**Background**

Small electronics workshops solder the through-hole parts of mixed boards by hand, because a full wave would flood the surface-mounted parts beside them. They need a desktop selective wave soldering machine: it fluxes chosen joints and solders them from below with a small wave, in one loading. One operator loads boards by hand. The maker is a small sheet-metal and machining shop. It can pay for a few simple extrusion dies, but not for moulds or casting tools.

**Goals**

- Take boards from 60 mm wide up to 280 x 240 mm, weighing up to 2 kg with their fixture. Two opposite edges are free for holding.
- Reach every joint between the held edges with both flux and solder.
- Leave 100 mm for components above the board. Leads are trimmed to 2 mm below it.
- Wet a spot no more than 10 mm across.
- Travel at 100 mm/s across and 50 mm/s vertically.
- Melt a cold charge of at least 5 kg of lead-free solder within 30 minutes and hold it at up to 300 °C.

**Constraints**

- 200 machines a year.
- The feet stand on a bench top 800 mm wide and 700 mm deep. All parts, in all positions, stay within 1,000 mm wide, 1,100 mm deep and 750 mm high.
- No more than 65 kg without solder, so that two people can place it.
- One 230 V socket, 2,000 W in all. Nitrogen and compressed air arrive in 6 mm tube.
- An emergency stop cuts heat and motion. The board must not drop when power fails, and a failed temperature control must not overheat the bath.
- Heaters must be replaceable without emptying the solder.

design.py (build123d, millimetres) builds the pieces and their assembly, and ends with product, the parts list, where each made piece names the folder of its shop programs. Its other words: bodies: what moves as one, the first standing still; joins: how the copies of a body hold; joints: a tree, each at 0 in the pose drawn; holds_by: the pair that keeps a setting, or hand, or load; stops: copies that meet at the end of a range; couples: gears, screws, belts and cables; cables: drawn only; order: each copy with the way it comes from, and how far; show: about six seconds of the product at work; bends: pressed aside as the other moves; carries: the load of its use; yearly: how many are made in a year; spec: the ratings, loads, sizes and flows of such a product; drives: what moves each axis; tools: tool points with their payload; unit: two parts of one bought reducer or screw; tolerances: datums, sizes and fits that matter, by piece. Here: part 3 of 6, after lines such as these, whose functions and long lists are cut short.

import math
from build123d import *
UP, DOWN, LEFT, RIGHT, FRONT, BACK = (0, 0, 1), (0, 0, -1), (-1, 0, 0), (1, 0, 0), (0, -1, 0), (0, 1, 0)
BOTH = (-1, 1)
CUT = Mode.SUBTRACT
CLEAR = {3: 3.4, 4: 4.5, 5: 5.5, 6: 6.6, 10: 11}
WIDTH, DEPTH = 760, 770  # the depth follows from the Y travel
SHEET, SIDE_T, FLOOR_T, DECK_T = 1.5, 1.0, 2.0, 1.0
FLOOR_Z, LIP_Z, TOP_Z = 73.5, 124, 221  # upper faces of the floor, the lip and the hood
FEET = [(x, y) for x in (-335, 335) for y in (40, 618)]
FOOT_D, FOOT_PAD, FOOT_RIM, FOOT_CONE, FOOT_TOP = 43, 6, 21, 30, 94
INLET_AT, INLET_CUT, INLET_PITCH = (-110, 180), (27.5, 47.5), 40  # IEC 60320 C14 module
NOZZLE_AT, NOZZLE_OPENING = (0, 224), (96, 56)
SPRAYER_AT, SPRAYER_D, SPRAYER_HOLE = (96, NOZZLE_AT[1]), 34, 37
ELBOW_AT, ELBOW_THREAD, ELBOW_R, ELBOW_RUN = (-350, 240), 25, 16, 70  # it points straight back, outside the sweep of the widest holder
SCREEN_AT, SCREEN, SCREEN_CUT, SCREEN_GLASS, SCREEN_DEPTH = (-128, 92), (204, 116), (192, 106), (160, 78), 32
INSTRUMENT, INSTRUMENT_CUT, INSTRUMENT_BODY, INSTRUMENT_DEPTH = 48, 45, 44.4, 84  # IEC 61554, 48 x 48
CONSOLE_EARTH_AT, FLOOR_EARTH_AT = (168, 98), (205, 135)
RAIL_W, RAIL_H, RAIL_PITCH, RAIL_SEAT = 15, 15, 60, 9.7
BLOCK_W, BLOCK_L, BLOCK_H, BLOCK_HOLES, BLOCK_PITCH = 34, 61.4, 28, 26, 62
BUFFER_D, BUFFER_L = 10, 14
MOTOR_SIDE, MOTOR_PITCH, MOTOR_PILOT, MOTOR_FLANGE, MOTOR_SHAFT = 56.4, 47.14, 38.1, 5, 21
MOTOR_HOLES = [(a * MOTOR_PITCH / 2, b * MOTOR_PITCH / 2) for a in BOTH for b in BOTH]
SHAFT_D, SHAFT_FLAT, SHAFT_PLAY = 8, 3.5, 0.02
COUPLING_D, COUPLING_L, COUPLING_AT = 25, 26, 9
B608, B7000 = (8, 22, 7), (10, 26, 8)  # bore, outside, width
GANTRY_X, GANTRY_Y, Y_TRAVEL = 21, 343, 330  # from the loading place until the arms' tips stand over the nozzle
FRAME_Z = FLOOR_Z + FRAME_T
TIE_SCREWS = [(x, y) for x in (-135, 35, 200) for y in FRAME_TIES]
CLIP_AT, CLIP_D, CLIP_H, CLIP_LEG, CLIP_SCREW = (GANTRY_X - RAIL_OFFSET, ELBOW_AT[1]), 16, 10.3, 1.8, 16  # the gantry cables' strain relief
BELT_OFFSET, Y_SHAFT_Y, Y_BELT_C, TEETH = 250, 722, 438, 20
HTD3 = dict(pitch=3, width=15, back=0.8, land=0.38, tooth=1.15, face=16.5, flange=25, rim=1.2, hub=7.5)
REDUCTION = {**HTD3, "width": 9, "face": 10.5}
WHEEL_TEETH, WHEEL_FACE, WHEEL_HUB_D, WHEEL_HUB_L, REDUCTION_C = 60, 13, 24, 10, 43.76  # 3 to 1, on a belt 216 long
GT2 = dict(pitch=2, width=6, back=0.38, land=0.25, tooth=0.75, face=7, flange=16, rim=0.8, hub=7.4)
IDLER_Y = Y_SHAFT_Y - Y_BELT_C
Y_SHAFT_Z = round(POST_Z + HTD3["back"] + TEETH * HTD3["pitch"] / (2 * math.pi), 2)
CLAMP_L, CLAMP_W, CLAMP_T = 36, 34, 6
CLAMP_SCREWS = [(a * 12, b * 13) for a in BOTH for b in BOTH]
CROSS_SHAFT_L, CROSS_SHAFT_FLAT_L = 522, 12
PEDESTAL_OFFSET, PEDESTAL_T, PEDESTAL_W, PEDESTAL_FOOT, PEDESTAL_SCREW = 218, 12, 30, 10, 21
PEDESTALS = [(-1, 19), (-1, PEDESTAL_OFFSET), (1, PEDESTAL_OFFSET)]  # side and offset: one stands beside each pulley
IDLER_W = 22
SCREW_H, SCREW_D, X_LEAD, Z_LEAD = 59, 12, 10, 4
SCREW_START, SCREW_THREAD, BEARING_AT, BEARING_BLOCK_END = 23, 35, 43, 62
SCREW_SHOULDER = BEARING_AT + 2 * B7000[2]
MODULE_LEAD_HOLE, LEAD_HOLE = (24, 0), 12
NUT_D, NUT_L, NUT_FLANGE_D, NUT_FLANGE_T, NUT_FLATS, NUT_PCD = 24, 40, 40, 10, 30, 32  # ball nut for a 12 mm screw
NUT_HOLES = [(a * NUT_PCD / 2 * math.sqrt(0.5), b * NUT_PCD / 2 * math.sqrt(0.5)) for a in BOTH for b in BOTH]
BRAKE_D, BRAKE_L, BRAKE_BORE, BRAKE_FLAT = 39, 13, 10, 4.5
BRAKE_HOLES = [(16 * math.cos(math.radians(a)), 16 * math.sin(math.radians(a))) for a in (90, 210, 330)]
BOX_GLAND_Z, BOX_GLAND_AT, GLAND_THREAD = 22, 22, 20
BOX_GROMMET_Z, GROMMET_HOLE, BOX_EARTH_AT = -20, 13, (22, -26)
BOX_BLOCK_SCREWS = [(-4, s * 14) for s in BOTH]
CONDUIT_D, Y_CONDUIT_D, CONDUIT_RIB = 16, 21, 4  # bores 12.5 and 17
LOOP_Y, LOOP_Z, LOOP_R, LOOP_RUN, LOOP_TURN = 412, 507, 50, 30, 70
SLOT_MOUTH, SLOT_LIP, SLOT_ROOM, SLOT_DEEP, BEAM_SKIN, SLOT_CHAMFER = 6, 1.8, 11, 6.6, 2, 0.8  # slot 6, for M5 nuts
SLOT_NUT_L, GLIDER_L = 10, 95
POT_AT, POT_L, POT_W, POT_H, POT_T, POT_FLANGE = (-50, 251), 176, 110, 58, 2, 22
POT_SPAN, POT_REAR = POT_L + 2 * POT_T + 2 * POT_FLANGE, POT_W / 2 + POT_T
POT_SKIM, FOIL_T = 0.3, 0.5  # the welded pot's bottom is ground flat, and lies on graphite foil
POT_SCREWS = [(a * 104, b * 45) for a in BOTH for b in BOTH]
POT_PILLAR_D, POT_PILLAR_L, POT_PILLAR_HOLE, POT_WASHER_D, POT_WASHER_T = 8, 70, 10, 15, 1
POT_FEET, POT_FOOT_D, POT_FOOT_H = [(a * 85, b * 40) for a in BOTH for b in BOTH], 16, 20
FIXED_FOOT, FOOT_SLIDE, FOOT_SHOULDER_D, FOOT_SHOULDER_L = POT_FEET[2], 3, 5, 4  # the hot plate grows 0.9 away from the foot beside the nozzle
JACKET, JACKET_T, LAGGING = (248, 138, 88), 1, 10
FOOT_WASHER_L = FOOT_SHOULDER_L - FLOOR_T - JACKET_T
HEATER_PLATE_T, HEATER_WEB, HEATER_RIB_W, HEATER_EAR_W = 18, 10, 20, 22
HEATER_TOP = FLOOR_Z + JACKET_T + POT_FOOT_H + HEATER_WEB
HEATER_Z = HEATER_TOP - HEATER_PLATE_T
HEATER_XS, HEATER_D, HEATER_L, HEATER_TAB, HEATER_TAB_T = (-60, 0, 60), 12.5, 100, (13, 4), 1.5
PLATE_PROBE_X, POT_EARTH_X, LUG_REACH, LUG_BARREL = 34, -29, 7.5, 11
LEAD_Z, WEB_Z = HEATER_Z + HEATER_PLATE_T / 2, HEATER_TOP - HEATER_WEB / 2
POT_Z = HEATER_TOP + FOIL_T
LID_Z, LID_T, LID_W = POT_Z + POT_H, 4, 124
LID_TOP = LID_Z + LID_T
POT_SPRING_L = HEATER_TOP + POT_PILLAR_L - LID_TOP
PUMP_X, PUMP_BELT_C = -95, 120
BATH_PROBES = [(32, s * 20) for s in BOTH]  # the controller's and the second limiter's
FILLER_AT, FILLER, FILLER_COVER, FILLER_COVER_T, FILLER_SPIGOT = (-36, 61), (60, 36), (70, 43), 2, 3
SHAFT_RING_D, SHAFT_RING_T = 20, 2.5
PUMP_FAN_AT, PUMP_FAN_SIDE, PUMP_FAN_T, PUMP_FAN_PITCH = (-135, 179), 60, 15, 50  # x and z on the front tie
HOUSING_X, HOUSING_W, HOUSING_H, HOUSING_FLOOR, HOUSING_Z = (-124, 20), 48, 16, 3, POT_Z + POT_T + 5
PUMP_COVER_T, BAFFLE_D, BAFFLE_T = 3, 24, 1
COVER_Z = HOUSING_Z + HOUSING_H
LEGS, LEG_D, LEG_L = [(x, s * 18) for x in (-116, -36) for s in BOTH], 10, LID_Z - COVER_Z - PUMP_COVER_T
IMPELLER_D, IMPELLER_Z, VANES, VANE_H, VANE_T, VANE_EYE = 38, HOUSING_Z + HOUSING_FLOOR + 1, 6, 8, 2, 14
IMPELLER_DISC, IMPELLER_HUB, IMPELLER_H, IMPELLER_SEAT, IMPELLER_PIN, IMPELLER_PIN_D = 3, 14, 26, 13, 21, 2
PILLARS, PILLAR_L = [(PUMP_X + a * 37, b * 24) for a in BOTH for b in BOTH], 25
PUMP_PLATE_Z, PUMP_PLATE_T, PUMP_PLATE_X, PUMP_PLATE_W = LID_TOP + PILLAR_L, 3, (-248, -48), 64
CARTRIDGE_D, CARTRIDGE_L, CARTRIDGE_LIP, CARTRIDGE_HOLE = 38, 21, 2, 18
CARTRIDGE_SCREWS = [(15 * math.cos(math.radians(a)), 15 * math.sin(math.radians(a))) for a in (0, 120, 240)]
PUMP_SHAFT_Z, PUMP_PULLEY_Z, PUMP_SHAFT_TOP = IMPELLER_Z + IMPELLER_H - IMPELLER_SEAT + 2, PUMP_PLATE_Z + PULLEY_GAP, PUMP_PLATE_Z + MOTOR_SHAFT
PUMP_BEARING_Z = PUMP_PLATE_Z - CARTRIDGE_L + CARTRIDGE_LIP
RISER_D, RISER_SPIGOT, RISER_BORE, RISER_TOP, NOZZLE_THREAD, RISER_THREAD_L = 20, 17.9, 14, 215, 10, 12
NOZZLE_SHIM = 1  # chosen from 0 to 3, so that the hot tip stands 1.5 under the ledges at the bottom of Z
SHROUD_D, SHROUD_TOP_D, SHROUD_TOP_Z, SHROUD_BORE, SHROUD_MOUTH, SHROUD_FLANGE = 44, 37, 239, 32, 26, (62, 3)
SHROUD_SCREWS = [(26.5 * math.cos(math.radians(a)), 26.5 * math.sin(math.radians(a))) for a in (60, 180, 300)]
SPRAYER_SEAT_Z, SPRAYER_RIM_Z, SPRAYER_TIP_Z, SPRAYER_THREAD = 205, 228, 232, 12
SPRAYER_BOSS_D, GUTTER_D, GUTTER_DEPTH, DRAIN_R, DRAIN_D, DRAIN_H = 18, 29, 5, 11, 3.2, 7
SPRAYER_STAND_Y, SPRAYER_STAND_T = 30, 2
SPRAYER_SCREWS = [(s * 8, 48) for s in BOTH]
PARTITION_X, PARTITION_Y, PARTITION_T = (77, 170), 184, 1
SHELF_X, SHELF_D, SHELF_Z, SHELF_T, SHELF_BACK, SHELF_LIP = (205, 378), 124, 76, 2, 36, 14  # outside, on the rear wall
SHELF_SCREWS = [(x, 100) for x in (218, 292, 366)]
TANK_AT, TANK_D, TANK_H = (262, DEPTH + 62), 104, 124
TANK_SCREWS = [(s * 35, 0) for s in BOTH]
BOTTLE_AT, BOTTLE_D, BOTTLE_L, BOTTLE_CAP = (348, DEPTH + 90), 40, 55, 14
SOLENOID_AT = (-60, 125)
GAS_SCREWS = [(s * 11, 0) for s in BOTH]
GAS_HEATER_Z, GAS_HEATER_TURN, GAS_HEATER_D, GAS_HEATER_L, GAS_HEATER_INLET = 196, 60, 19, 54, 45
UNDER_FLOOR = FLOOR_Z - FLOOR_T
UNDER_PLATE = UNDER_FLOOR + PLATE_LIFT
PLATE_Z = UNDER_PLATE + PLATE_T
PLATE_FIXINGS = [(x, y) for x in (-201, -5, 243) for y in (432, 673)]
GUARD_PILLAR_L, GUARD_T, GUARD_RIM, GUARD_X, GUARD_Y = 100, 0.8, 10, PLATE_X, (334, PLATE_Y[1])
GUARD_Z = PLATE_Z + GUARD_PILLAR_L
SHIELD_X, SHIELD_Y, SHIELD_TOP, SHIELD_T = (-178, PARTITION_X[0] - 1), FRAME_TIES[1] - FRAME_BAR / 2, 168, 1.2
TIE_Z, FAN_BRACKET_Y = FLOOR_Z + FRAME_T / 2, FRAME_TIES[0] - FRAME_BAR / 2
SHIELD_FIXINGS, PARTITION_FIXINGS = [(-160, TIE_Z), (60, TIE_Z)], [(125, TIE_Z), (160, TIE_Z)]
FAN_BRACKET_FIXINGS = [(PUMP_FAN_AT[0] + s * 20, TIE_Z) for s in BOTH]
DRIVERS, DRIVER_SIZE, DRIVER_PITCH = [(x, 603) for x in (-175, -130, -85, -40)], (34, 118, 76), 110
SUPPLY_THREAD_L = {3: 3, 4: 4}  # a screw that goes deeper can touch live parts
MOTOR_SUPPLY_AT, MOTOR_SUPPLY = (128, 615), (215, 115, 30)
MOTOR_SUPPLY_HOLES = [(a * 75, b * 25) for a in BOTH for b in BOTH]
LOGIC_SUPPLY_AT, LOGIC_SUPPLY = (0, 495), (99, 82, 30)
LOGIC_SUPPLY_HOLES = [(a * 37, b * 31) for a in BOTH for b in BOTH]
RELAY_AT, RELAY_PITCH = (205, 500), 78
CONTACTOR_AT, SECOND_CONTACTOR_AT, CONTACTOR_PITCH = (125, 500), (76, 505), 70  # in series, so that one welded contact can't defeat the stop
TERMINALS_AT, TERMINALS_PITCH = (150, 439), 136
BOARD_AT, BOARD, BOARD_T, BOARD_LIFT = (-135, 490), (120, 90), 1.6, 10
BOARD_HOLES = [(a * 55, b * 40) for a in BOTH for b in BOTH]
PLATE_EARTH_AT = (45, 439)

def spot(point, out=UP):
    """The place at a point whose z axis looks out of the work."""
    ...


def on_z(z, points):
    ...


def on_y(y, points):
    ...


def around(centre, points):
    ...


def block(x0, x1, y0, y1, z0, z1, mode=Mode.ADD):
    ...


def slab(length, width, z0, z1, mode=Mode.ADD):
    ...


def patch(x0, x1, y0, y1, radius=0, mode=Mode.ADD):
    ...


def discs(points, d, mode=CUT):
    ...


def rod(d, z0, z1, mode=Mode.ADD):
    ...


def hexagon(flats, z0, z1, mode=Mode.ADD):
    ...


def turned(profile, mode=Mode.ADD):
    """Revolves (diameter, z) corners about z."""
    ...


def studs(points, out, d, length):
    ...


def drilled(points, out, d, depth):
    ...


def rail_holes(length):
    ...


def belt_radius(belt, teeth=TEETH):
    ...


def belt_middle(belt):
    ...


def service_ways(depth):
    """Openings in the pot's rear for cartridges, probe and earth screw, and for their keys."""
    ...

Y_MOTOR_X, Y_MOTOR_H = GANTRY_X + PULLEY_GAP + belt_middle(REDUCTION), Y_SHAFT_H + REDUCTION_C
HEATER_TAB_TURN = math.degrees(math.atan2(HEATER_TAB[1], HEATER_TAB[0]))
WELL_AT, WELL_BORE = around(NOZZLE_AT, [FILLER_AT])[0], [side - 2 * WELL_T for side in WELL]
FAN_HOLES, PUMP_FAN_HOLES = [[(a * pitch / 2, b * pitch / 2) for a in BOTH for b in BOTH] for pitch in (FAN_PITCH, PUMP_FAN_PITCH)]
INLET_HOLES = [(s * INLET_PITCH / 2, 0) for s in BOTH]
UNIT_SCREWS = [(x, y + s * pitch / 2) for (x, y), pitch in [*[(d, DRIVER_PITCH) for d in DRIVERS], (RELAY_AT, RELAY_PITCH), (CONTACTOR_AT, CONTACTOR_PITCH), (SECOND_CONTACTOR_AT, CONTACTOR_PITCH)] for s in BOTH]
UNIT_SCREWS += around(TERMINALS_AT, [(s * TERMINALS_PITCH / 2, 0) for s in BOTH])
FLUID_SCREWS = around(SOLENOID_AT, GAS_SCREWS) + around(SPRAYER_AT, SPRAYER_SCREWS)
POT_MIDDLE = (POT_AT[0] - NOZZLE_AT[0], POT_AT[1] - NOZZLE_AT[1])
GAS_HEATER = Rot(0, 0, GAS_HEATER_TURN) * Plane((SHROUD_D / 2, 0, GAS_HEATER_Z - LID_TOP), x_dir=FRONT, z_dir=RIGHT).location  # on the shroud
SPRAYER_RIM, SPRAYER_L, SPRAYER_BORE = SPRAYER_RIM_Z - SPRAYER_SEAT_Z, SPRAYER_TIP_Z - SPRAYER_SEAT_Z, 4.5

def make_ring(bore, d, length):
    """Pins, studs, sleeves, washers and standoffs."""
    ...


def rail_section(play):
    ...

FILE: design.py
def make_rail(length):
    with BuildPart() as rail:
        extrude(rail_section(0), length / 2, both=True)
        with Locations(*[(x, 0, RAIL_H) for x in rail_holes(length)]):
            CounterBoreHole(CLEAR[4] / 2, 3.75, RAIL_H - RAIL_SEAT)
    return rail.part


def make_rail_block():
    with BuildPart() as runner:
        slab(39.4, BLOCK_W, 4.3, BLOCK_H)
        slab(BLOCK_L, BLOCK_W - 1, 4.3, BLOCK_H - 1.2)  # end caps with wipers
        extrude(rail_section(0.15), BLOCK_L, both=True, mode=CUT)
        drilled([(a * BLOCK_HOLES / 2, b * BLOCK_HOLES / 2, BLOCK_H) for a in BOTH for b in BOTH], UP, 4, 5)
    return runner.part


OUTLET, OUTLET_L = MOTOR_SIDE / 2 + 5, 22


def make_motor(length):
    with BuildSketch() as square:
        Rectangle(MOTOR_SIDE, MOTOR_SIDE)
        fillet(square.vertices(), 4.5)
    with BuildSketch() as stack:
        Rectangle(MOTOR_SIDE, MOTOR_SIDE)
        with GridLocations(MOTOR_SIDE, MOTOR_SIDE, 2, 2):
            RectangleRounded(19, 19, 4.8, mode=CUT)  # room for the flange screws
    with BuildPart() as motor:
        extrude(square.sketch, -MOTOR_FLANGE)
        extrude(stack.sketch, -length)
        for z in (-15, 13 - length):  # seams between the laminations and the end caps
            with BuildSketch(Plane.XY.offset(z)):
                Rectangle(MOTOR_SIDE + 2, MOTOR_SIDE + 2)
                Rectangle(MOTOR_SIDE - 1.2, MOTOR_SIDE - 1.2, mode=CUT)
            extrude(amount=0.6, mode=CUT)
        rod(MOTOR_PILOT, 0, 1.6)
        block(-10, 10, -OUTLET - 5, 1 - MOTOR_SIDE / 2, 1 - length, OUTLET_L - length)  # cable outlet
        drilled(on_z(0, MOTOR_HOLES), UP, 5.1, MOTOR_FLANGE)
        rod(SHAFT_D + 0.1, 10 - length, 2, CUT)
    return motor.part


def make_motor_shaft(length):
    with BuildPart() as shaft:
        rod(SHAFT_D, 10.2 - length, MOTOR_SHAFT)
        block(SHAFT_FLAT, SHAFT_D, -SHAFT_D, SHAFT_D, MOTOR_SHAFT - 15, MOTOR_SHAFT, CUT)
    return shaft.part


def make_coupling():
    with BuildPart() as coupling:
        rod(COUPLING_D - 2, 0, COUPLING_L)  # the spider
        for z in (0, COUPLING_L - 9):
            rod(COUPLING_D, z, z + 9)
            block(-0.5, 0.5, 0, COUPLING_D, z, z + 9, CUT)  # each hub's slit and clamp screw
            drilled([(COUPLING_D / 2, 8, z + 4.5)], RIGHT, 5.6, 6.5)
            studs([(1, 8, z + 4.5)], LEFT, 3, 2)
        rod(SHAFT_D, 0, COUPLING_L, CUT)
    return coupling.part


def make_ball_screw(end, braked=False):
    thread_end = end - (BRAKE_L + 1) * braked
    with BuildPart() as screw:
        rod(SHAFT_D, SCREW_START, end + B608[2] - 1)
        rod(B7000[0], SCREW_THREAD, SCREW_SHOULDER)
        rod(SCREW_D, SCREW_SHOULDER, thread_end)
        if braked:
            rod(BRAKE_BORE, thread_end, end)
            block(BRAKE_FLAT, SHAFT_D, -SHAFT_D, SHAFT_D, thread_end, end, CUT)
    return screw.part


def make_ball_nut():
    with BuildPart() as nut:
        with BuildSketch():
            Circle(NUT_FLANGE_D / 2)
            Rectangle(NUT_FLANGE_D, NUT_FLATS, mode=Mode.INTERSECT)
            discs(NUT_HOLES, CLEAR[4])
        extrude(amount=NUT_FLANGE_T)
        rod(NUT_D, NUT_FLANGE_T - NUT_L, 0)
        rod(SCREW_D, -NUT_L, NUT_L, CUT)
    return nut.part


def make_brake_body():
    with BuildPart() as body:
        turned([(15, -BRAKE_L), (BRAKE_D, -BRAKE_L), (BRAKE_D, 0), (23, 0), (23, -0.5), (15, -0.5), (15, -1.5), (27, -1.5), (27, -4.2), (15, -4.2)])
        drilled(on_z(-BRAKE_L, BRAKE_HOLES), DOWN, CLEAR[3], BRAKE_L)
        drilled(on_z(-BRAKE_L, BRAKE_HOLES), DOWN, 6, 4)
    return body.part


def make_brake_disc():
    with BuildSketch() as bore:
        Circle(BRAKE_BORE / 2)
        patch(BRAKE_FLAT, SHAFT_D, -SHAFT_D, SHAFT_D, mode=CUT)
    with BuildPart() as disc:
        rod(26, -4.1, -1.6)
        rod(14.8, -9, -1.6)
        extrude(bore.sketch, -BRAKE_L, mode=CUT)
    return disc.part


def toothed_rim(belt, middle, face, count):
    r = belt_radius(belt, count) - belt["land"]
    with BuildSketch(Plane.XY.offset(middle)) as teeth:
        Circle(r)
        with PolarLocations(r, count):
            Rectangle(2 * belt["tooth"] + 0.2, 0.62 * belt["pitch"], mode=CUT)
    extrude(teeth.sketch, face / 2, both=True)


def toothed_wheel(belt, middle):
    face = belt["face"]
    toothed_rim(belt, middle, face, TEETH)
    for s in BOTH:
        rod(belt["flange"], middle + s * face / 2, middle + s * (face / 2 + belt["rim"]))

def make_reduction_pulley():
    with BuildPart() as pulley:
        toothed_rim(REDUCTION, WHEEL_HUB_L + WHEEL_FACE / 2, WHEEL_FACE, WHEEL_TEETH)
        rod(WHEEL_HUB_D, 0, WHEEL_HUB_L)
        rod(SHAFT_D, 0, WHEEL_HUB_L + WHEEL_FACE, CUT)
        drilled([(WHEEL_HUB_D / 2, 0, WHEEL_HUB_L / 2)], RIGHT, 5, WHEEL_HUB_D / 2)
    return pulley.part


def make_pulley(belt):
    with BuildPart() as pulley:
        toothed_wheel(belt, belt_middle(belt))
        rod(2 * SHAFT_D, 0, belt["hub"])
        rod(SHAFT_D, 0, 2 * belt_middle(belt), CUT)
        drilled([(SHAFT_D, 0, belt["hub"] / 2)], RIGHT, 4, SHAFT_D)
    return pulley.part


def make_idler_wheel():
    with BuildPart() as wheel:
        toothed_wheel(HTD3, IDLER_W / 2)
        rod(10.1, 0, IDLER_W, CUT)
    return wheel.part


def make_belt(belt, centres, first_teeth=TEETH):
    """Round a wheel of that many teeth at the origin, and a pulley further along x."""
    big, small, pitch = belt_radius(belt, first_teeth), belt_radius(belt), belt["pitch"]
    lean = math.asin((big - small) / centres)
    wrap, run = big * (math.pi / 2 + lean), centres * math.cos(lean)
    half = wrap + run + small * (math.pi / 2 - lean)

    def point(s, depth):
        """So far along the pitch line from behind the first wheel, and so far inside it."""
        side, s = math.copysign(1, s), abs(s)
        share = min(max(s - wrap, 0) / run, 1)
        turn, r = min(s, wrap) / big + max(s - wrap - run, 0) / small, big + (small - big) * share - depth
        return centres * share - r * math.cos(turn), side * r * math.sin(turn)

    land, tip, count = belt["land"], belt["land"] + belt["tooth"], round(half / pitch)
    teeth = [point((k + u) * pitch, depth) for k in range(-count, count) for u, depth in ((-0.3, land), (-0.16, tip), (0.16, tip), (0.3, land))]
    back = [point(s, -belt["back"]) for s in (wrap, 0, -wrap, -wrap - run, half, wrap + run)]
    with BuildPart() as loop:
        with BuildSketch():
            with BuildLine():
                ThreePointArc(*back[:3])
                Line(*back[2:4])
                ThreePointArc(*back[3:])
                Line(back[5], back[0])
            make_face()
            add(Face(Wire.make_polygon(teeth[::-1])), mode=CUT)
        extrude(amount=belt["width"] / 2, both=True)
    return loop.part


def make_belt_clamp():
    pitch, band = HTD3["pitch"], HTD3["back"] + HTD3["land"]
    with BuildPart() as clamp:
        slab(CLAMP_W, CLAMP_L, 0, CLAMP_T)
        slab(HTD3["width"] + 0.6, CLAMP_L, 0, band, CUT)
        with Locations((0, (IDLER_Y - GANTRY_Y) % pitch - pitch)), GridLocations(1, pitch, 1, 13):
            slab(HTD3["width"] + 0.6, 0.62 * pitch, 0, band + HTD3["tooth"] + 0.1, CUT)
        drilled(on_z(0, CLAMP_SCREWS), DOWN, CLEAR[4], CLAMP_T)
    return clamp.part


def make_buffer(length=BUFFER_L):
    """A steel stop with a thin cap, which a stalled screw can't crush."""
    with BuildPart() as buffer:
        turned([(0, -6), (4, -6), (4, 0), (BUFFER_D, 0), (BUFFER_D, length - 3), (BUFFER_D - 1, length - 3), (BUFFER_D - 1, length), (0, length)])
        for s in BOTH:
            block(s * 4, s * BUFFER_D, -BUFFER_D, BUFFER_D, 3, 8, CUT)
    return buffer.part


SENSOR_L = 44


def make_home_sensor(length=SENSOR_L):
    with BuildPart() as sensor:
        rod(8, -length, -3)
        rod(6.5, -3, 0)
    return sensor.part


# ---------------------------------------------------------------- bought fittings

def make_levelling_foot():
    with BuildPart() as foot:
        turned([(0, FOOT_PAD), (FOOT_D, FOOT_PAD), (FOOT_D, FOOT_RIM), (FOOT_D - 4, FOOT_RIM + 2), (22, FOOT_CONE), (10, FOOT_CONE), (10, FOOT_TOP), (0, FOOT_TOP)])
        hexagon(13, FOOT_CONE, FOOT_CONE + 4)
    return foot.part


def make_star_knob():
    with BuildPart() as knob:
        with BuildSketch(Plane.XY.offset(8)) as star:
            Circle(10)
            with PolarLocations(8.5, 5):
                Circle(4.8)
            fillet([v for v in star.vertices() if math.hypot(v.X, v.Y) < 10.1], 1.5)
        extrude(amount=8)
        fillet(knob.faces().sort_by(Axis.Z)[-1].edges(), 1.2)
        rod(12, 0, 8)
        rod(5, -12, 0)
    return knob.part


def make_slot_nut():
    """Its shoulders lie on z = 0, under the slot's lips."""
    with BuildPart() as nut:
        slab(SLOT_NUT_L, SLOT_ROOM - 1, -4, 0)
        slab(SLOT_NUT_L, SLOT_MOUTH - 0.3, 0, 1)
        rod(5, -4, 1, CUT)
    return nut.part


def ribbed_bend(plane, radius, turn, d, bore):
    """A corrugated bend that leaves the plane's origin along its z and curves toward its x."""
    axis = Axis(plane.origin + plane.x_dir * radius, plane.y_dir)
    with BuildSketch(plane) as wall:
        Circle(d / 2 - 2)
        Circle(bore / 2, mode=CUT)
    revolve(wall.sketch, axis, turn)
    count = int(math.radians(turn) * radius / (CONDUIT_RIB + 1.5))
    for k in range(count):
        with Locations(plane.location * Pos(radius, 0) * Rot(0, turn * (k + 0.5) / count, 0) * Pos(-radius, 0, -1)):
            add(make_ring(d - 5, d, 2))


def ribs(length, d0, d1):
    """The outline of a straight corrugated length."""
    count = int(length / (CONDUIT_RIB + 1))
    return [(d0 + (d1 - d0) * k / (count - 1) - low, length * (k + u) / count) for k in range(count) for low, u in ((4, 0), (4, 0.25), (0, 0.4), (0, 0.8))] + [(d1 - 4, length)]


ELBOW_D, ELBOW_END_D, ELBOW_BORE, ELBOW_BASE = 28, 27, 17, 2
ELBOW_H = ELBOW_BASE + ELBOW_R


def make_deck_elbow():
    with BuildPart() as tail:
        turned([(ELBOW_BORE, 0), *ribs(ELBOW_RUN, ELBOW_D, ELBOW_END_D), (ELBOW_BORE, ELBOW_RUN)])
        rod(Y_CONDUIT_D + 0.4, ELBOW_RUN - 10, ELBOW_RUN, CUT)
    with BuildPart() as elbow:
        turned([(ELBOW_BORE, -10), (ELBOW_THREAD, -10), (ELBOW_THREAD, 0), (ELBOW_D + 6, 0), (ELBOW_D + 6, ELBOW_BASE), (ELBOW_BORE, ELBOW_BASE)])
        ribbed_bend(Plane((0, 0, ELBOW_BASE), x_dir=BACK, z_dir=UP), ELBOW_R, 90, ELBOW_D, ELBOW_BORE)
        with Locations(spot((0, ELBOW_R, ELBOW_H), BACK)):
            add(tail.part)
    return elbow.part


def make_conduit_sleeve():  # the bend protector flexes with its conduit
    with BuildPart() as sleeve:
        turned([(ELBOW_BORE, -10), (GLAND_THREAD, -10), (GLAND_THREAD, 0), (26, 0), (26, 4), *[(d, z + 4) for d, z in ribs(LOOP_RUN - 4, 23, 23)], (ELBOW_BORE, LOOP_RUN)])
        ribbed_bend(Plane.XY.offset(LOOP_RUN), LOOP_R, LOOP_TURN, 23, ELBOW_BORE)
    return sleeve.part


GLAND_L, GLAND_DROP = 22, 13


def make_elbow_gland(conduit):
    with BuildPart() as gland:
        rod(GLAND_THREAD, -8, 0)
        hexagon(26, 0, 4)
        rod(24, 0, GLAND_DROP + 10)
        studs([(0, -6, GLAND_DROP)], BACK, conduit + 4, GLAND_L + 6)
        drilled([(0, GLAND_L, GLAND_DROP)], BACK, conduit + 1, GLAND_L)
        rod(ELBOW_BORE + 0.5, -8, GLAND_DROP, CUT)
    return gland.part


def make_grommet(t, hole=GROMMET_HOLE, lip=2):
    with BuildPart() as grommet:
        turned([(hole - 3, -t - 2), (hole + 3, -t - 2), (hole + 3, -t), (hole, -t), (hole, 0), (hole + 3, 0), (hole + 3, lip), (hole - 3, lip)])
    return grommet.part


def make_bush(length, play, barb):
    with BuildPart() as bush:
        turned([(9, -length), (LEAD_HOLE - play, -length), (LEAD_HOLE - play, 0), (15, 0), (15, 1.5), (10.5, 1.5), (9, 0.5)])
        turned([(9, -length - 2), (LEAD_HOLE - 1, -length - 2), (LEAD_HOLE + 2 * barb, -length), (9, -length)])
        with PolarLocations(5, 4):
            slab(5, 1.5, -length - 2, -1, CUT)
    return bush.part


def make_p_clip():
    with BuildPart() as clip:
        with BuildSketch(Plane.YZ):
            discs([(0, CLIP_H)], 2 * CLIP_H, Mode.ADD)
            patch(0, CLIP_SCREW + 6, 0, CLIP_LEG)
            discs([(0, CLIP_H)], CLIP_D)
        extrude(amount=6, both=True)
        drilled([(0, CLIP_SCREW, 0)], DOWN, 5.3, CLIP_LEG)
    return clip.part


def make_pillar(m, size, length, stud, depth, hexagonal=False):
    """A standoff with a stud below and a thread in its top."""
    with BuildPart() as pillar:
        (hexagon if hexagonal else rod)(size, 0, length)
        rod(m, -stud, 0)
        rod(m, length - depth, length, CUT)
    return pillar.part


# ---------------------------------------------------------------- bought controls; the panel's front lies on z = 0

def make_screen_case():
    with BuildPart() as case:
        with BuildSketch():
            RectangleRounded(*SCREEN, 5)
        extrude(amount=7)
        chamfer(case.faces().sort_by(Axis.Z)[-1].edges(), 1.5)
        slab(SCREEN_CUT[0] - 1, SCREEN_CUT[1] - 1, -SCREEN_DEPTH, 0)
        slab(SCREEN_GLASS[0] + 20, SCREEN_GLASS[1] + 16, 6, 7, CUT)
        slab(*SCREEN_GLASS, 2, 7, CUT)
    return case.part


def make_pane(size, t):
    with BuildPart() as pane:
        slab(*size, 0, t)
    return pane.part


def make_panel_clamp(width, height):
    with BuildPart() as clamp:
        slab(width + 7, height + 7, -SHEET - 8, -SHEET)
        slab(width, height, -SHEET - 8, 0, CUT)
    return clamp.part


DISPLAY, DISPLAY_AT = (40, 22), (0, 7, 9.5)


def make_instrument():
    with BuildPart() as case:
        slab(INSTRUMENT, INSTRUMENT, 0, 11)
        chamfer(case.faces().sort_by(Axis.Z)[-1].edges(), 1)
        slab(INSTRUMENT_BODY, INSTRUMENT_BODY, -INSTRUMENT_DEPTH, 0)
        with Locations(DISPLAY_AT):
            slab(*DISPLAY, 0, 2, CUT)
        with Locations((0, -14)), GridLocations(10, 1, 4, 1):
            slab(8, 6, 11, 12)  # keys
        with GridLocations(32, 6.2, 2, 6):
            rod(5, -INSTRUMENT_DEPTH, 1 - INSTRUMENT_DEPTH, CUT)  # terminals
    return case.part


def make_button_body():
    with BuildPart() as body:
        turned([(0, -18), (22, -18), (22, 0), (34, 0), (34, 4), (27, 4), (27, 7), (10, 7), (10, 2), (0, 2)])
    return body.part


def make_button_bezel():
    with BuildPart() as bezel:
        rod(32, 4, 12)
        fillet(bezel.edges().sort_by(Axis.Z)[-1], 1.8)
        rod(27, 4, 12, CUT)
    return bezel.part


def make_button_cap():
    with BuildPart() as cap:
        rod(26.8, 10, 13)
        fillet(cap.edges().sort_by(Axis.Z)[-1], 0.8)
        rod(10, 2, 10)
    return cap.part


def make_contact_block():
    """With the ring nut that draws the button to the panel."""
    with BuildPart() as contacts:
        rod(29, -14, -SHEET)
        slab(30, 38, -24, -14)
        with GridLocations(20, 1, 2, 1):
            slab(10, 38, -47, -24)
        rod(22, -19, 0, CUT)
    return contacts.part


def make_stop_collar():
    with BuildPart() as collar:
        turned([(0, -18), (22, -18), (22, 0), (60, 0), (60, 1.5), (35, 1.5), (35, 9), (30, 12), (24, 12), (24, 6), (0, 6)])
    return collar.part


def make_stop_mushroom():
    with BuildPart() as head:
        rod(39, 14, 30)
        fillet(head.edges().sort_by(Axis.Z)[-1], 3.5)
        rod(24, 6, 14)
        turned([(29, 29.5), (30.5, 29.5), (30.5, 30), (29, 30)], CUT)
    return head.part


PORT_DEPTH = 30


def make_gas_valve():
    with BuildPart() as valve:
        turned([(0, -PORT_DEPTH), (14.5, -PORT_DEPTH), (14.5, -10), (16, -10), (16, 0), (22, 0), (22, 5), (19, 8), (8, 8), (8, 14), (6, 15), (0, 15)])
    return valve.part


def make_valve_lever():
    with BuildPart() as lever:
        with BuildSketch(Plane.XY.offset(8)):
            Circle(11)
            with Locations((9, 0)):
                SlotOverall(18, 9)
            Circle(4, mode=CUT)
        extrude(amount=3)
    return lever.part


def make_pedal_socket():
    with BuildPart() as socket:
        turned([(0, -14), (16, -14), (16, 0), (21, 0), (21, 2.5), (16, 2.5), (16, 9), (13, 9), (13, 1), (0, 1)])
    return socket.part


PLUG_L = 32


def make_pedal_plug():
    with BuildPart() as plug:
        turned([(0, 1), (13, 1), (13, 9), (16, 9), (16, 3), (21, 3), (21, 13), (18, 14), (17, 24), (10, PLUG_L), (0, PLUG_L)])
    return plug.part


def make_strap_socket():
    with BuildPart() as socket:
        turned([(0, -16), (8, -16), (8, 0), (12, 0), (12, 3), (7, 4), (7, 10), (4, 10), (4, -8), (0, -8)])
    return socket.part


def make_usb_socket():
    with BuildPart() as socket:
        turned([(0, -18), (16, -18), (16, 0), (19, 0), (18, 2), (0, 2)])
        with BuildSketch(Plane.XY.offset(2)):
            SlotOverall(8.4, 2.6)  # USB Type-C
        extrude(amount=-6.2, mode=CUT)
    return socket.part


def make_gas_inlet():
    with BuildPart() as union:
        rod(16, -20, 0)
        hexagon(19, 0, 5)
        rod(12, 5, 9)
        rod(4, -20, 9, CUT)
        for z in (-20, -3):  # each collet grips 12 mm of tube
            rod(6, z, z + 12, CUT)
    return union.part


def make_mains_inlet():
    with BuildPart() as inlet:
        with BuildSketch():
            RectangleRounded(31, 51.5, 2)
            SlotOverall(50, 12)
            discs(INLET_HOLES, CLEAR[3])
        extrude(amount=3)
        with BuildSketch():
            RectangleRounded(INLET_CUT[0] - 0.5, INLET_CUT[1] - 0.5, 2)
        extrude(amount=-24)
        block(-12, 12, -21.5, -5.5, -14, 3, CUT)
        for x, y in ((-7, -15.5), (0, -11.5), (7, -15.5)):
            block(x - 1, x + 1, y - 2, y + 2, -14, 0)
        block(-11, 11, -3.5, 4, 3, 3.6)  # fuse drawer
        block(-9, 9, 8, 20, 3, 6)  # rocker
    return inlet.part


def make_fan(side, t, holes):
    bore, hub = side / 2 - 1.8, 0.22 * side
    with BuildPart() as fan:
        with BuildSketch():
            RectangleRounded(side, side, 4)
            Circle(bore, mode=CUT)
        extrude(amount=t)
        rod(2 * hub, 0, t - 1)
        with PolarLocations((bore + hub) / 2, 4, 45):
            slab(bore - hub + 3, 3, 0, 3)
        with PolarLocations((bore + hub) / 2 - 1.2, 7), Locations(Location((0, 0, t / 2 + 1.5), (40, 0, 0))):
            Box(bore - hub, 0.7 * t, 1.2)
        drilled(on_z(0, holes), DOWN, 4, t)
    return fan.part


# ---------------------------------------------------------------- bought electrics and fluid parts

def footed(size, pitch, foot):
    """A case on two lugs for M4 screws, which lie along y."""
    width, length, height = size
    slab(width, length, 0, foot)
    slab(width, pitch - 14, 0, height)
    drilled([(0, s * pitch / 2, 0) for s in BOTH], DOWN, CLEAR[4], foot)


LUG_T = 4


def make_stepper_driver():
    width, _, height = DRIVER_SIZE
    with BuildPart() as driver:
        footed((*DRIVER_SIZE[:2], height - 10), DRIVER_PITCH, LUG_T)
        with Locations((-width / 2, 0)), GridLocations(1, 8, 1, 11):
            slab(16, 4, LUG_T, height, CUT)  # fins
        with Locations((5, 0)), GridLocations(1, 30, 1, 3):
            slab(12, 26, height - 10, height)  # plugs: signals, motor, supply
    return driver.part


def make_power_supply(size, holes, m):
    length, width, height = size
    with BuildPart() as supply:
        slab(length, width, 0, height)
        block(length / 2 - 17, length / 2, -width / 2, width / 2, 8, height, CUT)
        with Locations((length / 2 - 9, 0)), GridLocations(1, 9.5, 1, int(width / 14)):
            slab(12, 8.5, 8, 20)  # terminals
        with Locations((-9, 0)), GridLocations(8, 1, int(length / 10), 1):
            slab(3, width - 20, height - 1, height, CUT)  # vents
        drilled(on_z(0, holes), DOWN, m, SUPPLY_THREAD_L[m])
    return supply.part


SINK_H, RELAY_H, RELAY_SCREWS = 50, 23, [(0, s * 23.8) for s in BOTH]


def make_relay_heat_sink():
    with BuildPart() as sink:
        footed((50, RELAY_PITCH + 10, SINK_H), RELAY_PITCH, LUG_T)
        with Locations(*[(s * 25, 0, z) for s in BOTH for z in range(8, 44, 8)]):
            slab(42, RELAY_PITCH, 0, 5, CUT)
        drilled(on_z(SINK_H, RELAY_SCREWS), UP, 4, 8)
    return sink.part


def make_solid_state_relay():
    with BuildPart() as relay:
        slab(45, 60, SINK_H, SINK_H + RELAY_H)
        with GridLocations(25.4, 44, 2, 2):
            rod(8, SINK_H + RELAY_H, SINK_H + RELAY_H + 2)
        drilled(on_z(SINK_H + RELAY_H, RELAY_SCREWS), UP, 9, RELAY_H - LUG_T)
        drilled(on_z(SINK_H, RELAY_SCREWS), DOWN, CLEAR[4], LUG_T)
    return relay.part


def make_contactor():
    with BuildPart() as contactor:
        footed((45, CONTACTOR_PITCH + 10, 44), CONTACTOR_PITCH, LUG_T)
        slab(45, 26, 44, 57)
        with GridLocations(8.6, 42, 5, 2):
            rod(6, 41, 44, CUT)
    return contactor.part


def make_terminal_strip():
    with BuildPart() as strip:
        footed((22, TERMINALS_PITCH + 10, 17), TERMINALS_PITCH, LUG_T)
        with GridLocations(10, 10, 2, 12):
            rod(5, 14, 17, CUT)
    return strip.part


def make_box_terminals():
    with BuildPart() as terminals:
        slab(22, 44, 0, 16)
        with GridLocations(10, 3.5, 2, 12):
            rod(2.4, 13, 16, CUT)
        drilled([(0, y, 0) for _, y in BOX_BLOCK_SCREWS], DOWN, 3, 7)
    return terminals.part


def make_lagging():
    length, width = JACKET[0] - 2 * JACKET_T, JACKET[1] - 2 * JACKET_T
    with BuildPart() as lagging:
        slab(length, width, JACKET_T, JACKET[2])
        chamfer(lagging.faces().sort_by(Axis.Z)[0].edges(), 2)
        slab(length - 2 * LAGGING, width - 2 * LAGGING, HEATER_Z - FLOOR_Z, JACKET[2], CUT)
        drilled(on_z(0, POT_FEET), DOWN, POT_FOOT_D + FOOT_SLIDE, JACKET[2])
        service_ways(JACKET_T + LAGGING)
    return lagging.part


def make_lid_lagging():
    """It keeps the lid's heat from the pump's drive and from the deck."""
    with BuildPart() as lagging:
        with BuildSketch():
            with Locations(POT_MIDDLE):
                Rectangle(POT_SPAN, LID_W)
            with Locations(*around(POT_MIDDLE, [(x, math.copysign(LID_W / 2, y)) for x, y in POT_SCREWS])):
                Rectangle(POT_WASHER_D + 3, 52, mode=CUT)
            with Locations(FILLER_AT):
                Rectangle(FILLER_COVER[0] + 4, FILLER_COVER[1] + 2, mode=CUT)
            discs([(0, 0)], SHROUD_D + 1)
            discs([(PUMP_X, 0)], SHAFT_RING_D + 1)
            discs([*PILLARS, *BATH_PROBES], 13)
        extrude(amount=LAGGING)
        rod(SHROUD_FLANGE[0] + 1, 0, 6.5, CUT)
        drilled(on_z(0, LEGS), DOWN, 9, 4.5)
        drilled([(PUMP_X, 0, LAGGING)], UP, CARTRIDGE_D + 4, LAGGING - 3)
    return lagging.part


def make_graphite_foil():
    with BuildPart() as foil:
        slab(POT_SPAN, 2 * POT_REAR, 0, FOIL_T)
        drilled(on_z(0, POT_SCREWS), DOWN, POT_PILLAR_D + 0.5, FOIL_T)
    return foil.part


def make_cartridge_heater():
    """Its flange lies on z = 0."""
    tab = (HEATER_TAB[0], -HEATER_TAB[1])
    with BuildPart() as heater:
        with BuildSketch():
            Circle(HEATER_D / 2 + 0.75)
            with Locations((tab[0] / 2, tab[1] / 2)):
                SlotCenterToCenter(math.hypot(*tab), 8.5, -HEATER_TAB_TURN)
            discs([tab], CLEAR[4])
        extrude(amount=HEATER_TAB_T)
        rod(HEATER_D - 0.04, -HEATER_L, 0)
    return heater.part


def make_filler_knob():
    with BuildPart() as knob:
        turned([(0, -5), (4, -5), (4, 0), (14, 0), (10, 8), (10, 26), (20, 32), (20, 38), (16, 40), (0, 40)])
    return knob.part


def make_gas_heater():
    """Its nose ends in a sintered diffuser; gas and lead enter the square cold end."""
    with BuildPart() as heater:
        rod(10, -6, 0)
        rod(GAS_HEATER_D - 1, 0, GAS_HEATER_L)
        slab(GAS_HEATER_D, GAS_HEATER_D, 2 * GAS_HEATER_INLET - GAS_HEATER_L, GAS_HEATER_L)
        rod(7, -6, GAS_HEATER_INLET + 4, CUT)
        drilled([(GAS_HEATER_D / 2, 0, GAS_HEATER_INLET)], RIGHT, 5, GAS_HEATER_D / 2)
    return heater.part


def make_probe(reach, m):
    with BuildPart() as probe:
        hexagon(8, 0, 5)
        rod(m, -10, 0)
        rod(m / 2, -reach, 9)
    return probe.part


def make_nitrogen_fitting():
    with BuildPart() as fitting:
        hexagon(10, 0, 14)
        rod(5, -4, 0)
        rod(3.2, -4, 14, CUT)
    return fitting.part


def make_drain_nipple():
    with BuildPart() as nipple:
        hexagon(8, 0, 4)
        rod(5, -3.5, 12)
        rod(3, -3.5, 12, CUT)
    return nipple.part


def make_drain_bottle():
    """It hangs in the shelf by its vented cap."""
    with BuildPart() as bottle:
        turned([(0, -BOTTLE_L), (BOTTLE_D, -BOTTLE_L), (BOTTLE_D, 0), (BOTTLE_D + 6, 0), (BOTTLE_D + 6, BOTTLE_CAP), (7, BOTTLE_CAP), (7, BOTTLE_CAP - 2),
                (BOTTLE_D - 2, BOTTLE_CAP - 2), (BOTTLE_D - 2, 1 - BOTTLE_L), (0, 1 - BOTTLE_L)])
    return bottle.part


JET_L = 50


def make_jet_valve():
    with BuildPart() as valve:
        slab(24, 24, -JET_L, 0)
        rod(SPRAYER_THREAD, 0, 12)
        rod(4, 12, SPRAYER_L + 1)
        rod(0.6, -JET_L, SPRAYER_L + 1, CUT)
    return valve.part


FLUX_PORT, AIR_PORT = spot((TANK_D / 2 + 12, 0, 14), RIGHT), spot((-TANK_D / 2 - 12, 0, TANK_H - 14), LEFT)


def make_flux_tank():
    with BuildPart() as tank:
        turned([(0, 0), (TANK_D, 0), (TANK_D, TANK_H - 4), (TANK_D - 8, TANK_H), (40, TANK_H), (40, TANK_H + 14), (0, TANK_H + 14)])
        with Locations(FLUX_PORT, AIR_PORT):
            rod(10, -14, 0)
        studs([(0, TANK_D / 2, 12)], UP, 8, TANK_H - 24)  # sight glass
        drilled(on_z(0, TANK_SCREWS), DOWN, 4, 8)
    return tank.part


GAS_PORT, GAS_PORT_H = 28, 18


def make_gas_unit(top_d, height, gauge=False, flow_tube=False):
    """A port block under a regulator's bonnet or a valve's coil."""
    with BuildPart() as unit:
        slab(32, 26, 0, 28)
        rod(top_d, 28, height)
        studs([(-GAS_PORT, 0, GAS_PORT_H)], RIGHT, 11, 2 * GAS_PORT)
        if gauge:
            studs([(0, 0, GAS_PORT_H)], BACK, 10, 20)
            studs([(0, 30, 10)], UP, 27, 16)
            drilled([(0, 30, 26)], UP, 23, 1)
        if flow_tube:
            studs([(0, 0, GAS_PORT_H)], BACK, 14, 63)
        drilled([(GAS_PORT, 0, GAS_PORT_H)], RIGHT, 3, 2 * GAS_PORT)
        drilled(on_z(0, GAS_SCREWS), DOWN, 4, 8)
    return unit.part


# ---------------------------------------------------------------- where each copy goes, in the order of assembly
# Medium thread locker goes on the screws of rails, drives and gantry, on the pulleys' set screws and on the ball screws' nuts;
# nickel anti-seize goes on those of the pot and the pump.
# A bearing retainer bears on the outer rings and stays clear of its block: its screws are tightened crosswise to 0.25 N m.

PLACES, BODIES, JOINS = {}, {"frame": []}, []
SCREW_KINDS = {"Cap": "ISO4762", "Button": "ISO7380", "Countersunk": "ISO10642", "Set": "ISO4026"}
LONG_SCREWS = {"x25": 32, "x30": 32, "x35": 37}  # their way in
HERE = Location()


def fit(piece, body, *places):
    """Enters copies of a piece on a body, and gives their names."""
    known = PLACES.setdefault(piece, [])
    names = [f"{piece}-{len(known) + k + 1}" for k in range(len(places))]
    known.extend(places)
    BODIES.setdefault(body, []).extend(names)
    return names


def join(names, other, how):
    JOINS.extend([name, other, how] for name in names)
    return names


def where(place, point=(0, 0, 0)):
    return [round(v, 3) for v in (place * Pos(*point)).position]


def heading(place, way=UP):
    return [round(v, 6) for v in (place * Pos(*way)).position - place.position]


def put(names, way=UP, travel=40, place=HERE):
    return {"put": names, "from": heading(place, way), "travel": travel}


def bring(names, *moves):
    """A step with several straight moves, counted from the piece's place outward."""
    return {"put": names, "path": moves}


def fasten(piece, body, points, out, place=HERE, pressed_into=None):
    """A step that brings screws, nuts or pins in along their axes."""
    names = fit(piece, body, *[place * spot(p, out) for p in points])
    return put(join(names, pressed_into, "press") if pressed_into else names, out, LONG_SCREWS.get(piece[-3:], 22), place)


def aside(name, steps, way=UP, travel=60, place=HERE):
    """Steps on the bench, and the one that brings their result in."""
    return [{"group": name, "steps": steps}, put(["@" + name], way, travel, place)]


def bearing(size, fixed, turning, place):
    return fit(f"Bearing {size} outer ring", fixed, place) + fit(f"Bearing {size} inner ring", turning, place)


def panel_unit(place, piece, rear, depth, *front):
    """A control goes in from the front, and its nut or clamp from behind."""
    case, holder = fit(piece, "frame", place), fit(rear[0], "frame", place * rear[1])
    parts = [name for part, offset, how in front for name in join(fit(part, "frame", place * offset), *case, how)]
    if "clamp" in rear[0]:
        join(holder, *case, "press")  # the frame is pushed along the case's ribs; the screen has screw clips
    return [put(case + parts, UP, depth + 5, place), put(holder, DOWN, depth + 5, place)]


def facing_back(*point):
    return Plane(point, x_dir=RIGHT, z_dir=BACK).location


def earth_steps(place, body="frame"):
    """Lug and nut on an earth stud; the sheet is left bare there."""
    return [put(fit("Earth lug", body, place), UP, 15, place), fasten("Nut M4", body, [(0, 0, 1)], UP, place)]


def base_steps():
    steps = [put(fit("Base frame", "frame", Pos(0, 0, FRAME_Z))),
             *aside("floor", [put(fit("Floor", "frame", Pos(0, 0, FLOOR_Z))),
                              fasten("Plate standoff", "frame", on_z(UNDER_FLOOR, PLATE_FIXINGS), UP, pressed_into="Floor-1"),
                              fasten("Earth stud", "frame", on_z(UNDER_FLOOR, [FLOOR_EARTH_AT]), UP, pressed_into="Floor-1"),
                              *earth_steps(Pos(*FLOOR_EARTH_AT, FLOOR_Z))], DOWN),
             fasten("Button screw M4x8", "frame", on_z(UNDER_FLOOR, TIE_SCREWS), DOWN),
             put(fit("Heat shield", "frame", Pos(0, SHIELD_Y)), FRONT),
             fasten("Button screw M4x8", "frame", on_y(SHIELD_Y - SHIELD_T, SHIELD_FIXINGS), FRONT),
             put(fit("Flux partition", "frame", HERE)),
             *aside("pump fan", [put(fit("Fan bracket", "frame", Pos(0, FAN_BRACKET_Y))),
                                 put(fit("Pump fan", "frame", facing_back(PUMP_FAN_AT[0], FAN_BRACKET_Y, PUMP_FAN_AT[1])), BACK),
                                 fasten("Button screw M4x12", "frame", on_y(FAN_BRACKET_Y - FLOOR_T, around(PUMP_FAN_AT, PUMP_FAN_HOLES)), FRONT)], FRONT),
             fasten("Button screw M4x8", "frame", on_y(SHIELD_Y - PARTITION_T, PARTITION_FIXINGS) + on_y(FAN_BRACKET_Y - FLOOR_T, FAN_BRACKET_FIXINGS), FRONT),
             put(fit("Cable clip", "frame", Pos(*CLIP_AT, FRAME_Z))),
             fasten("Cap screw M5x10", "frame", [(0, CLIP_SCREW, CLIP_LEG)], UP, Pos(*CLIP_AT, FRAME_Z))]
    for k, (x, y) in enumerate(FEET, 1):
        steps += aside(f"foot {k}", [put(fit("Levelling foot", "frame", Pos(x, y)) + join(fit("Foot pad", "frame", Pos(x, y)), f"Levelling foot-{k}", "glue")),
                                     fasten("Nut M10", "frame", [(x, y, UNDER_FLOOR - 8.4)], UP)], DOWN, 20)
    return steps


def electrics_steps():
    at = lambda centre, turn=0: Pos(*centre, PLATE_Z) * Rot(0, 0, turn)
    plate, board_z = "Electrical plate-1", UNDER_PLATE + BOARD_LIFT
    return aside("electrics", [
        put(fit("Electrical plate", "frame", Pos(0, 0, UNDER_PLATE))),
        fasten("Clinch nut M4", "frame", on_z(UNDER_PLATE, UNIT_SCREWS), DOWN, pressed_into=plate),
        fasten("Board standoff", "frame", on_z(UNDER_PLATE, around(BOARD_AT, BOARD_HOLES)), UP, pressed_into=plate),
        fasten("Earth stud", "frame", on_z(UNDER_PLATE, [PLATE_EARTH_AT]), UP, pressed_into=plate),
        *earth_steps(at(PLATE_EARTH_AT)),
        put(fit("Motor power supply", "frame", at(MOTOR_SUPPLY_AT, 180)) + fit("Logic power supply", "frame", at(LOGIC_SUPPLY_AT))),
        fasten("Button screw M4x5", "frame", on_z(UNDER_PLATE, around(MOTOR_SUPPLY_AT, MOTOR_SUPPLY_HOLES)), DOWN),
        fasten("Button screw M3x4", "frame", on_z(UNDER_PLATE, around(LOGIC_SUPPLY_AT, LOGIC_SUPPLY_HOLES)), DOWN),
        put(fit("Stepper driver", "frame", *map(at, DRIVERS)) + fit("Contactor", "frame", at(CONTACTOR_AT), at(SECOND_CONTACTOR_AT)) + fit("Terminal strip", "frame", at(TERMINALS_AT, 90))),
        put(fit("Relay heat sink", "frame", at(RELAY_AT))),
        put(fit("Solid state relay", "frame", at(RELAY_AT))),
        fasten("Cap screw M4x10", "frame", on_z(SINK_H + LUG_T, RELAY_SCREWS), UP, at(RELAY_AT)),
        fasten("Cap screw M4x8", "frame", on_z(PLATE_Z + LUG_T, UNIT_SCREWS), UP),
        put(fit("Control board", "frame", Pos(*BOARD_AT, board_z))),
        fasten("Button screw M3x6", "frame", on_z(board_z + BOARD_T, around(BOARD_AT, BOARD_HOLES)), UP),
    ], UP, 150) + [
        fasten("Guard pillar", "frame", on_z(PLATE_Z, PLATE_FIXINGS), UP),
        put(fit("Wiring guard", "frame", Pos(0, 0, GUARD_Z)), UP, 60),
        fasten("Button screw M4x8", "frame", on_z(GUARD_Z + GUARD_T, PLATE_FIXINGS), UP)]


NOZZLE = Pos(*NOZZLE_AT)
PUMP_AXIS, PUMP_MOTOR_AXIS = NOZZLE * Pos(PUMP_X, 0), NOZZLE * Pos(PUMP_X - PUMP_BELT_C, 0) * Rot(0, 0, 180)
NITROGEN_HEATER = NOZZLE * Pos(0, 0, LID_TOP) * GAS_HEATER
NITROGEN_FITTING = NITROGEN_HEATER * spot((GAS_HEATER_D / 2, 0, GAS_HEATER_INLET), RIGHT)


def pulley_steps(piece, belt, body, place):
    return [put(fit(piece, body, place), UP, 32, place), fasten("Set screw M4x4", body, [(SHAFT_FLAT + 4, 0, belt["hub"] / 2)], RIGHT, place)]

def pump_steps():
    up = lambda z, axis=PUMP_AXIS: axis * Pos(0, 0, z)
    plate_top, gap_z = PUMP_PLATE_Z + PUMP_PLATE_T, PUMP_BEARING_Z + B608[2]
    head = aside("pump head", [
        put(fit("Pump bearing housing", "frame", up(PUMP_PLATE_Z))),
        put(bearing("608 hot", "frame", "impeller", up(PUMP_BEARING_Z))),
        put(fit("Outer spacer", "frame", up(gap_z)) + fit("Spacer sleeve", "impeller", up(gap_z))),
        put(bearing("608 hot", "frame", "impeller", up(PUMP_PLATE_Z - B608[2]))),
        put(fit("Pump plate", "frame", up(PUMP_PLATE_Z, NOZZLE))),
        fasten("Cap screw M3x10", "frame", on_z(plate_top, CARTRIDGE_SCREWS), UP, PUMP_AXIS),
        put(fit("Pump shaft", "impeller", up(PUMP_SHAFT_Z)), DOWN, 50),
        put(fit("Spacer sleeve", "impeller", up(PUMP_PLATE_Z))),
        *pulley_steps("Pump pulley", GT2, "impeller", up(PUMP_PULLEY_Z)),
        put(fit("Pump motor", "frame", up(PUMP_PLATE_Z, PUMP_MOTOR_AXIS)) + fit("Pump motor shaft", "pump rotor", up(PUMP_PLATE_Z, PUMP_MOTOR_AXIS)), DOWN),
        fasten("Cap screw M4x12", "frame", on_z(PUMP_PLATE_Z - MOTOR_FLANGE, MOTOR_HOLES), DOWN, PUMP_MOTOR_AXIS),
        fasten("Nut M4", "frame", on_z(plate_top, MOTOR_HOLES), UP, PUMP_MOTOR_AXIS),
        *pulley_steps("Pump pulley", GT2, "pump rotor", up(PUMP_PULLEY_Z, PUMP_MOTOR_AXIS)),
        {"put": fit("Pump belt", "frame", up(PUMP_PULLEY_Z + belt_middle(GT2)) * Rot(0, 0, 180)), "in_place": "wound"},
    ])
    return aside("pump unit", [
        put(fit("Pot lid", "frame", up(LID_Z, NOZZLE))),
        put(fit("Pump leg", "frame", *[NOZZLE * Pos(x, y, LID_Z - LEG_L) for x, y in LEGS]), DOWN),
        fasten("Titanium screw M4x10", "frame", on_z(LID_TOP, LEGS), UP, NOZZLE),
        fasten("Ceramic pillar", "frame", on_z(LID_TOP, PILLARS), UP, NOZZLE),
        put(fit("Nozzle shroud", "frame", up(LID_TOP, NOZZLE))),
        fasten("Cap screw M3x6", "frame", on_z(LID_TOP + SHROUD_FLANGE[1], SHROUD_SCREWS), UP, NOZZLE),
        put(fit("Bath thermocouple", "frame", *[NOZZLE * Pos(*at, LID_TOP) for at in BATH_PROBES]), UP, 60),
        put(join(fit("Lid insulation", "frame", up(LID_TOP, NOZZLE)), "Pot lid-1", "rests"), UP, 80),
        put(fit("Shaft ring", "frame", up(LID_TOP))),  # it floats on the shaft, and shuts the lid's hole under the bearings
        *head,
        fasten("Cap screw M4x10", "frame", on_z(plate_top, PILLARS), UP, NOZZLE),
        *aside("riser weldment", [put(fit("Pump cover", "frame", up(COVER_Z, NOZZLE))), put(join(fit("Riser", "frame", up(COVER_Z, NOZZLE)), "Pump cover-1", "weld"))], DOWN, 100),
        put(fit("Impeller", "impeller", up(IMPELLER_Z)), DOWN),
        fasten("Impeller pin", "impeller", [(0, IMPELLER_HUB / 2, IMPELLER_Z + IMPELLER_PIN)], FRONT, PUMP_AXIS, "Impeller-1"),  # and peened over
        *aside("pump housing", [put(fit("Pump housing", "frame", up(HOUSING_Z, NOZZLE))), put(fit("Baffle", "frame", up(COVER_Z - BAFFLE_T - 0.1, NOZZLE)))], DOWN),
        fasten("Titanium screw M4x25", "frame", on_z(HOUSING_Z, LEGS), DOWN, NOZZLE),
        put(fit("Nozzle shim", "frame", up(RISER_TOP, NOZZLE))),
        put(fit("Solder nozzle", "frame", up(RISER_TOP + NOZZLE_SHIM, NOZZLE))),
        put(fit("Nitrogen heater", "frame", NITROGEN_HEATER), UP, 12, NITROGEN_HEATER),
        put(fit("Nitrogen fitting", "frame", NITROGEN_FITTING), UP, 12, NITROGEN_FITTING),
        *aside("filler cover", [put(join(fit("Filler cover", "frame", Pos(*WELL_AT, LID_TOP)), "Pot lid-1", "rests")),
                                fasten("Filler knob", "frame", on_z(LID_TOP + FILLER_COVER_T, [WELL_AT]), UP)]),
    ], UP, 80)


def pot_steps():
    pot = Pos(*POT_AT)
    earth = pot * facing_back(POT_EARTH_X, POT_REAR, WEB_Z)
    return aside("heated jacket", [
        put(fit("Heater plate", "frame", pot * Pos(0, 0, HEATER_Z))),
        fasten("Ceramic foot", "frame", on_z(HEATER_TOP - HEATER_WEB, POT_FEET), DOWN, pot),
        fasten("Pot pillar", "frame", on_z(HEATER_TOP, POT_SCREWS), UP, pot),
        put(fit("Pot insulation", "frame", pot * Pos(0, 0, FLOOR_Z)), DOWN, 100),
        put(fit("Pot jacket", "frame", pot * Pos(0, 0, FLOOR_Z)), DOWN, 100),
    ], UP, 150) + [
        fasten("Foot spring washer", "frame", on_z(UNDER_FLOOR, POT_FEET), DOWN, pot),
        fasten("Foot shoulder screw", "frame", on_z(UNDER_FLOOR - FOOT_WASHER_L, POT_FEET), DOWN, pot),  # its shoulder seats on the foot, which stays free to slide
        # Cartridges, probe and earth go in and come out from the lane behind the shield, with the pot in its place
        put(fit("Cartridge heater", "frame", *[pot * facing_back(x, POT_REAR, LEAD_Z) for x in HEATER_XS]), BACK, HEATER_L + 25),
        put(fit("Plate thermocouple", "frame", pot * facing_back(PLATE_PROBE_X, POT_REAR, WEB_Z)), BACK),
        put(fit("Pot earth lug", "frame", earth), BACK),
        put(fit("Serrated washer", "frame", earth * Pos(0, 0, 1)), BACK),
        put(fit("Stainless screw M4x10", "frame", earth * Pos(0, 0, 1.5),
                *[pot * facing_back(x + HEATER_TAB[0], POT_REAR + HEATER_TAB_T, WEB_Z) for x in HEATER_XS]), BACK),
        put(fit("Graphite foil", "frame", pot * Pos(0, 0, HEATER_TOP)), UP, 80),
        *aside("pot weldment", [put(fit("Pot trough", "frame", pot * Pos(0, 0, POT_Z))),
                                *[put(join(fit("Pot wall", "frame", pot * Pos(0, s * (POT_W + POT_T) / 2, POT_Z)), "Pot trough-1", "weld"), (0, s, 0)) for s in BOTH]], UP, 80),
        *pump_steps(),
        *[put(fit(piece, "frame", *[pot * Pos(x, y, LID_TOP + z) for x, y in POT_SCREWS]), UP, 50)  # the springs press the pot on the heater plate
          for piece, z in (("Pot spring", 0), ("Pot washer", POT_SPRING_L), ("Cap screw M5x10", POT_SPRING_L + POT_WASHER_T))]]


def flux_steps():
    sprayer = Pos(*SPRAYER_AT)
    return aside("sprayer", [
        put(fit("Sprayer stand", "frame", sprayer * Pos(0, 0, FLOOR_Z))),
        fasten("Clinch nut M4", "frame", on_z(FLOOR_Z + SPRAYER_STAND_T, SPRAYER_SCREWS), UP, sprayer, "Sprayer stand-1"),
        put(fit("Flux jet valve", "frame", sprayer * Pos(0, 0, SPRAYER_SEAT_Z - SPRAYER_STAND_T)), DOWN),
        put(fit("Sprayer cap", "frame", sprayer * Pos(0, 0, SPRAYER_SEAT_Z))),
        fasten("Drain nipple", "frame", [(SPRAYER_D / 2, 0, SPRAYER_SEAT_Z + DRAIN_H)], RIGHT, sprayer),
    ]) + [
        put(fit("Nitrogen solenoid valve", "frame", Pos(*SOLENOID_AT, FLOOR_Z))),
        fasten("Button screw M4x8", "frame", on_z(UNDER_FLOOR, FLUID_SCREWS), DOWN)]


def tank_steps():
    return [put(fit("Tank shelf", "frame", HERE), BACK),
            fasten("Button screw M4x8", "frame", on_y(DEPTH + SHELF_T, SHELF_SCREWS), BACK),
            put(fit("Flux tank", "frame", Pos(*TANK_AT, SHELF_Z))),
            fasten("Button screw M4x8", "frame", on_z(SHELF_Z - SHELF_T, around(TANK_AT, TANK_SCREWS)), DOWN),
            put(join(fit("Drain bottle", "frame", Pos(*BOTTLE_AT, SHELF_Z)), "Tank shelf-1", "rests"), UP, BOTTLE_L + 15)]


def sensor_steps(body, face, reach, t, place, piece="Home sensor"):
    """A home sensor whose nose stands so far out of a bracket's +x face, between two nuts."""
    x, y, z = face
    return [put(fit(piece, body, place * spot((x + reach, y, z), RIGHT)), RIGHT, 30, place),
            put(fit("Thin nut M8x1", body, place * Plane(face, x_dir=BACK, z_dir=RIGHT).location), RIGHT, reach + 2, place),
            put(fit("Thin nut M8x1", body, place * Plane((x - t, y, z), x_dir=BACK, z_dir=LEFT).location), LEFT, 25, place)]


def rail_steps(piece, length, fixed, moving, place, block_at):
    """The rail is screwed down, then its blocks are pushed on from their keeper."""
    return [put(fit(piece, fixed, place), UP, 40, place),
            fasten("Cap screw M4x16", fixed, [(x, 0, RAIL_SEAT) for x in rail_holes(length)], UP, place),
            put(fit("Rail block", moving, *[place * Pos(block_at + s * BLOCK_PITCH / 2, 0) for s in BOTH]), RIGHT, length / 2 - block_at + BLOCK_PITCH + 5, place)]


Y_MOTOR_FACE = Plane((Y_MOTOR_X, Y_SHAFT_Y, FRAME_Z + Y_MOTOR_H), x_dir=UP, z_dir=LEFT).location


def on_cross_shaft(side, distance):
    return Plane((GANTRY_X + side * distance, Y_SHAFT_Y, Y_SHAFT_Z), x_dir=UP, z_dir=(side, 0, 0)).location


def pedestal_steps(k):
    side, distance = PEDESTALS[k - 1]
    outer, inner = bearing("608", "frame", "cross shaft", on_cross_shaft(side, distance + PEDESTAL_T - B608[2]))
    return aside(f"pedestal {k}", [put(fit("Shaft pedestal", "frame", Pos(GANTRY_X + side * distance, Y_SHAFT_Y, FRAME_Z) * Rot(0, 0, 90 - side * 90))),
                                   put(join([outer], f"Shaft pedestal-{k}", "press") + join([inner], "Cross shaft-1", "glue"), (side, 0, 0))],  # retaining compound
                 (side, 0, 0), CROSS_SHAFT_L / 2 - distance + 5)
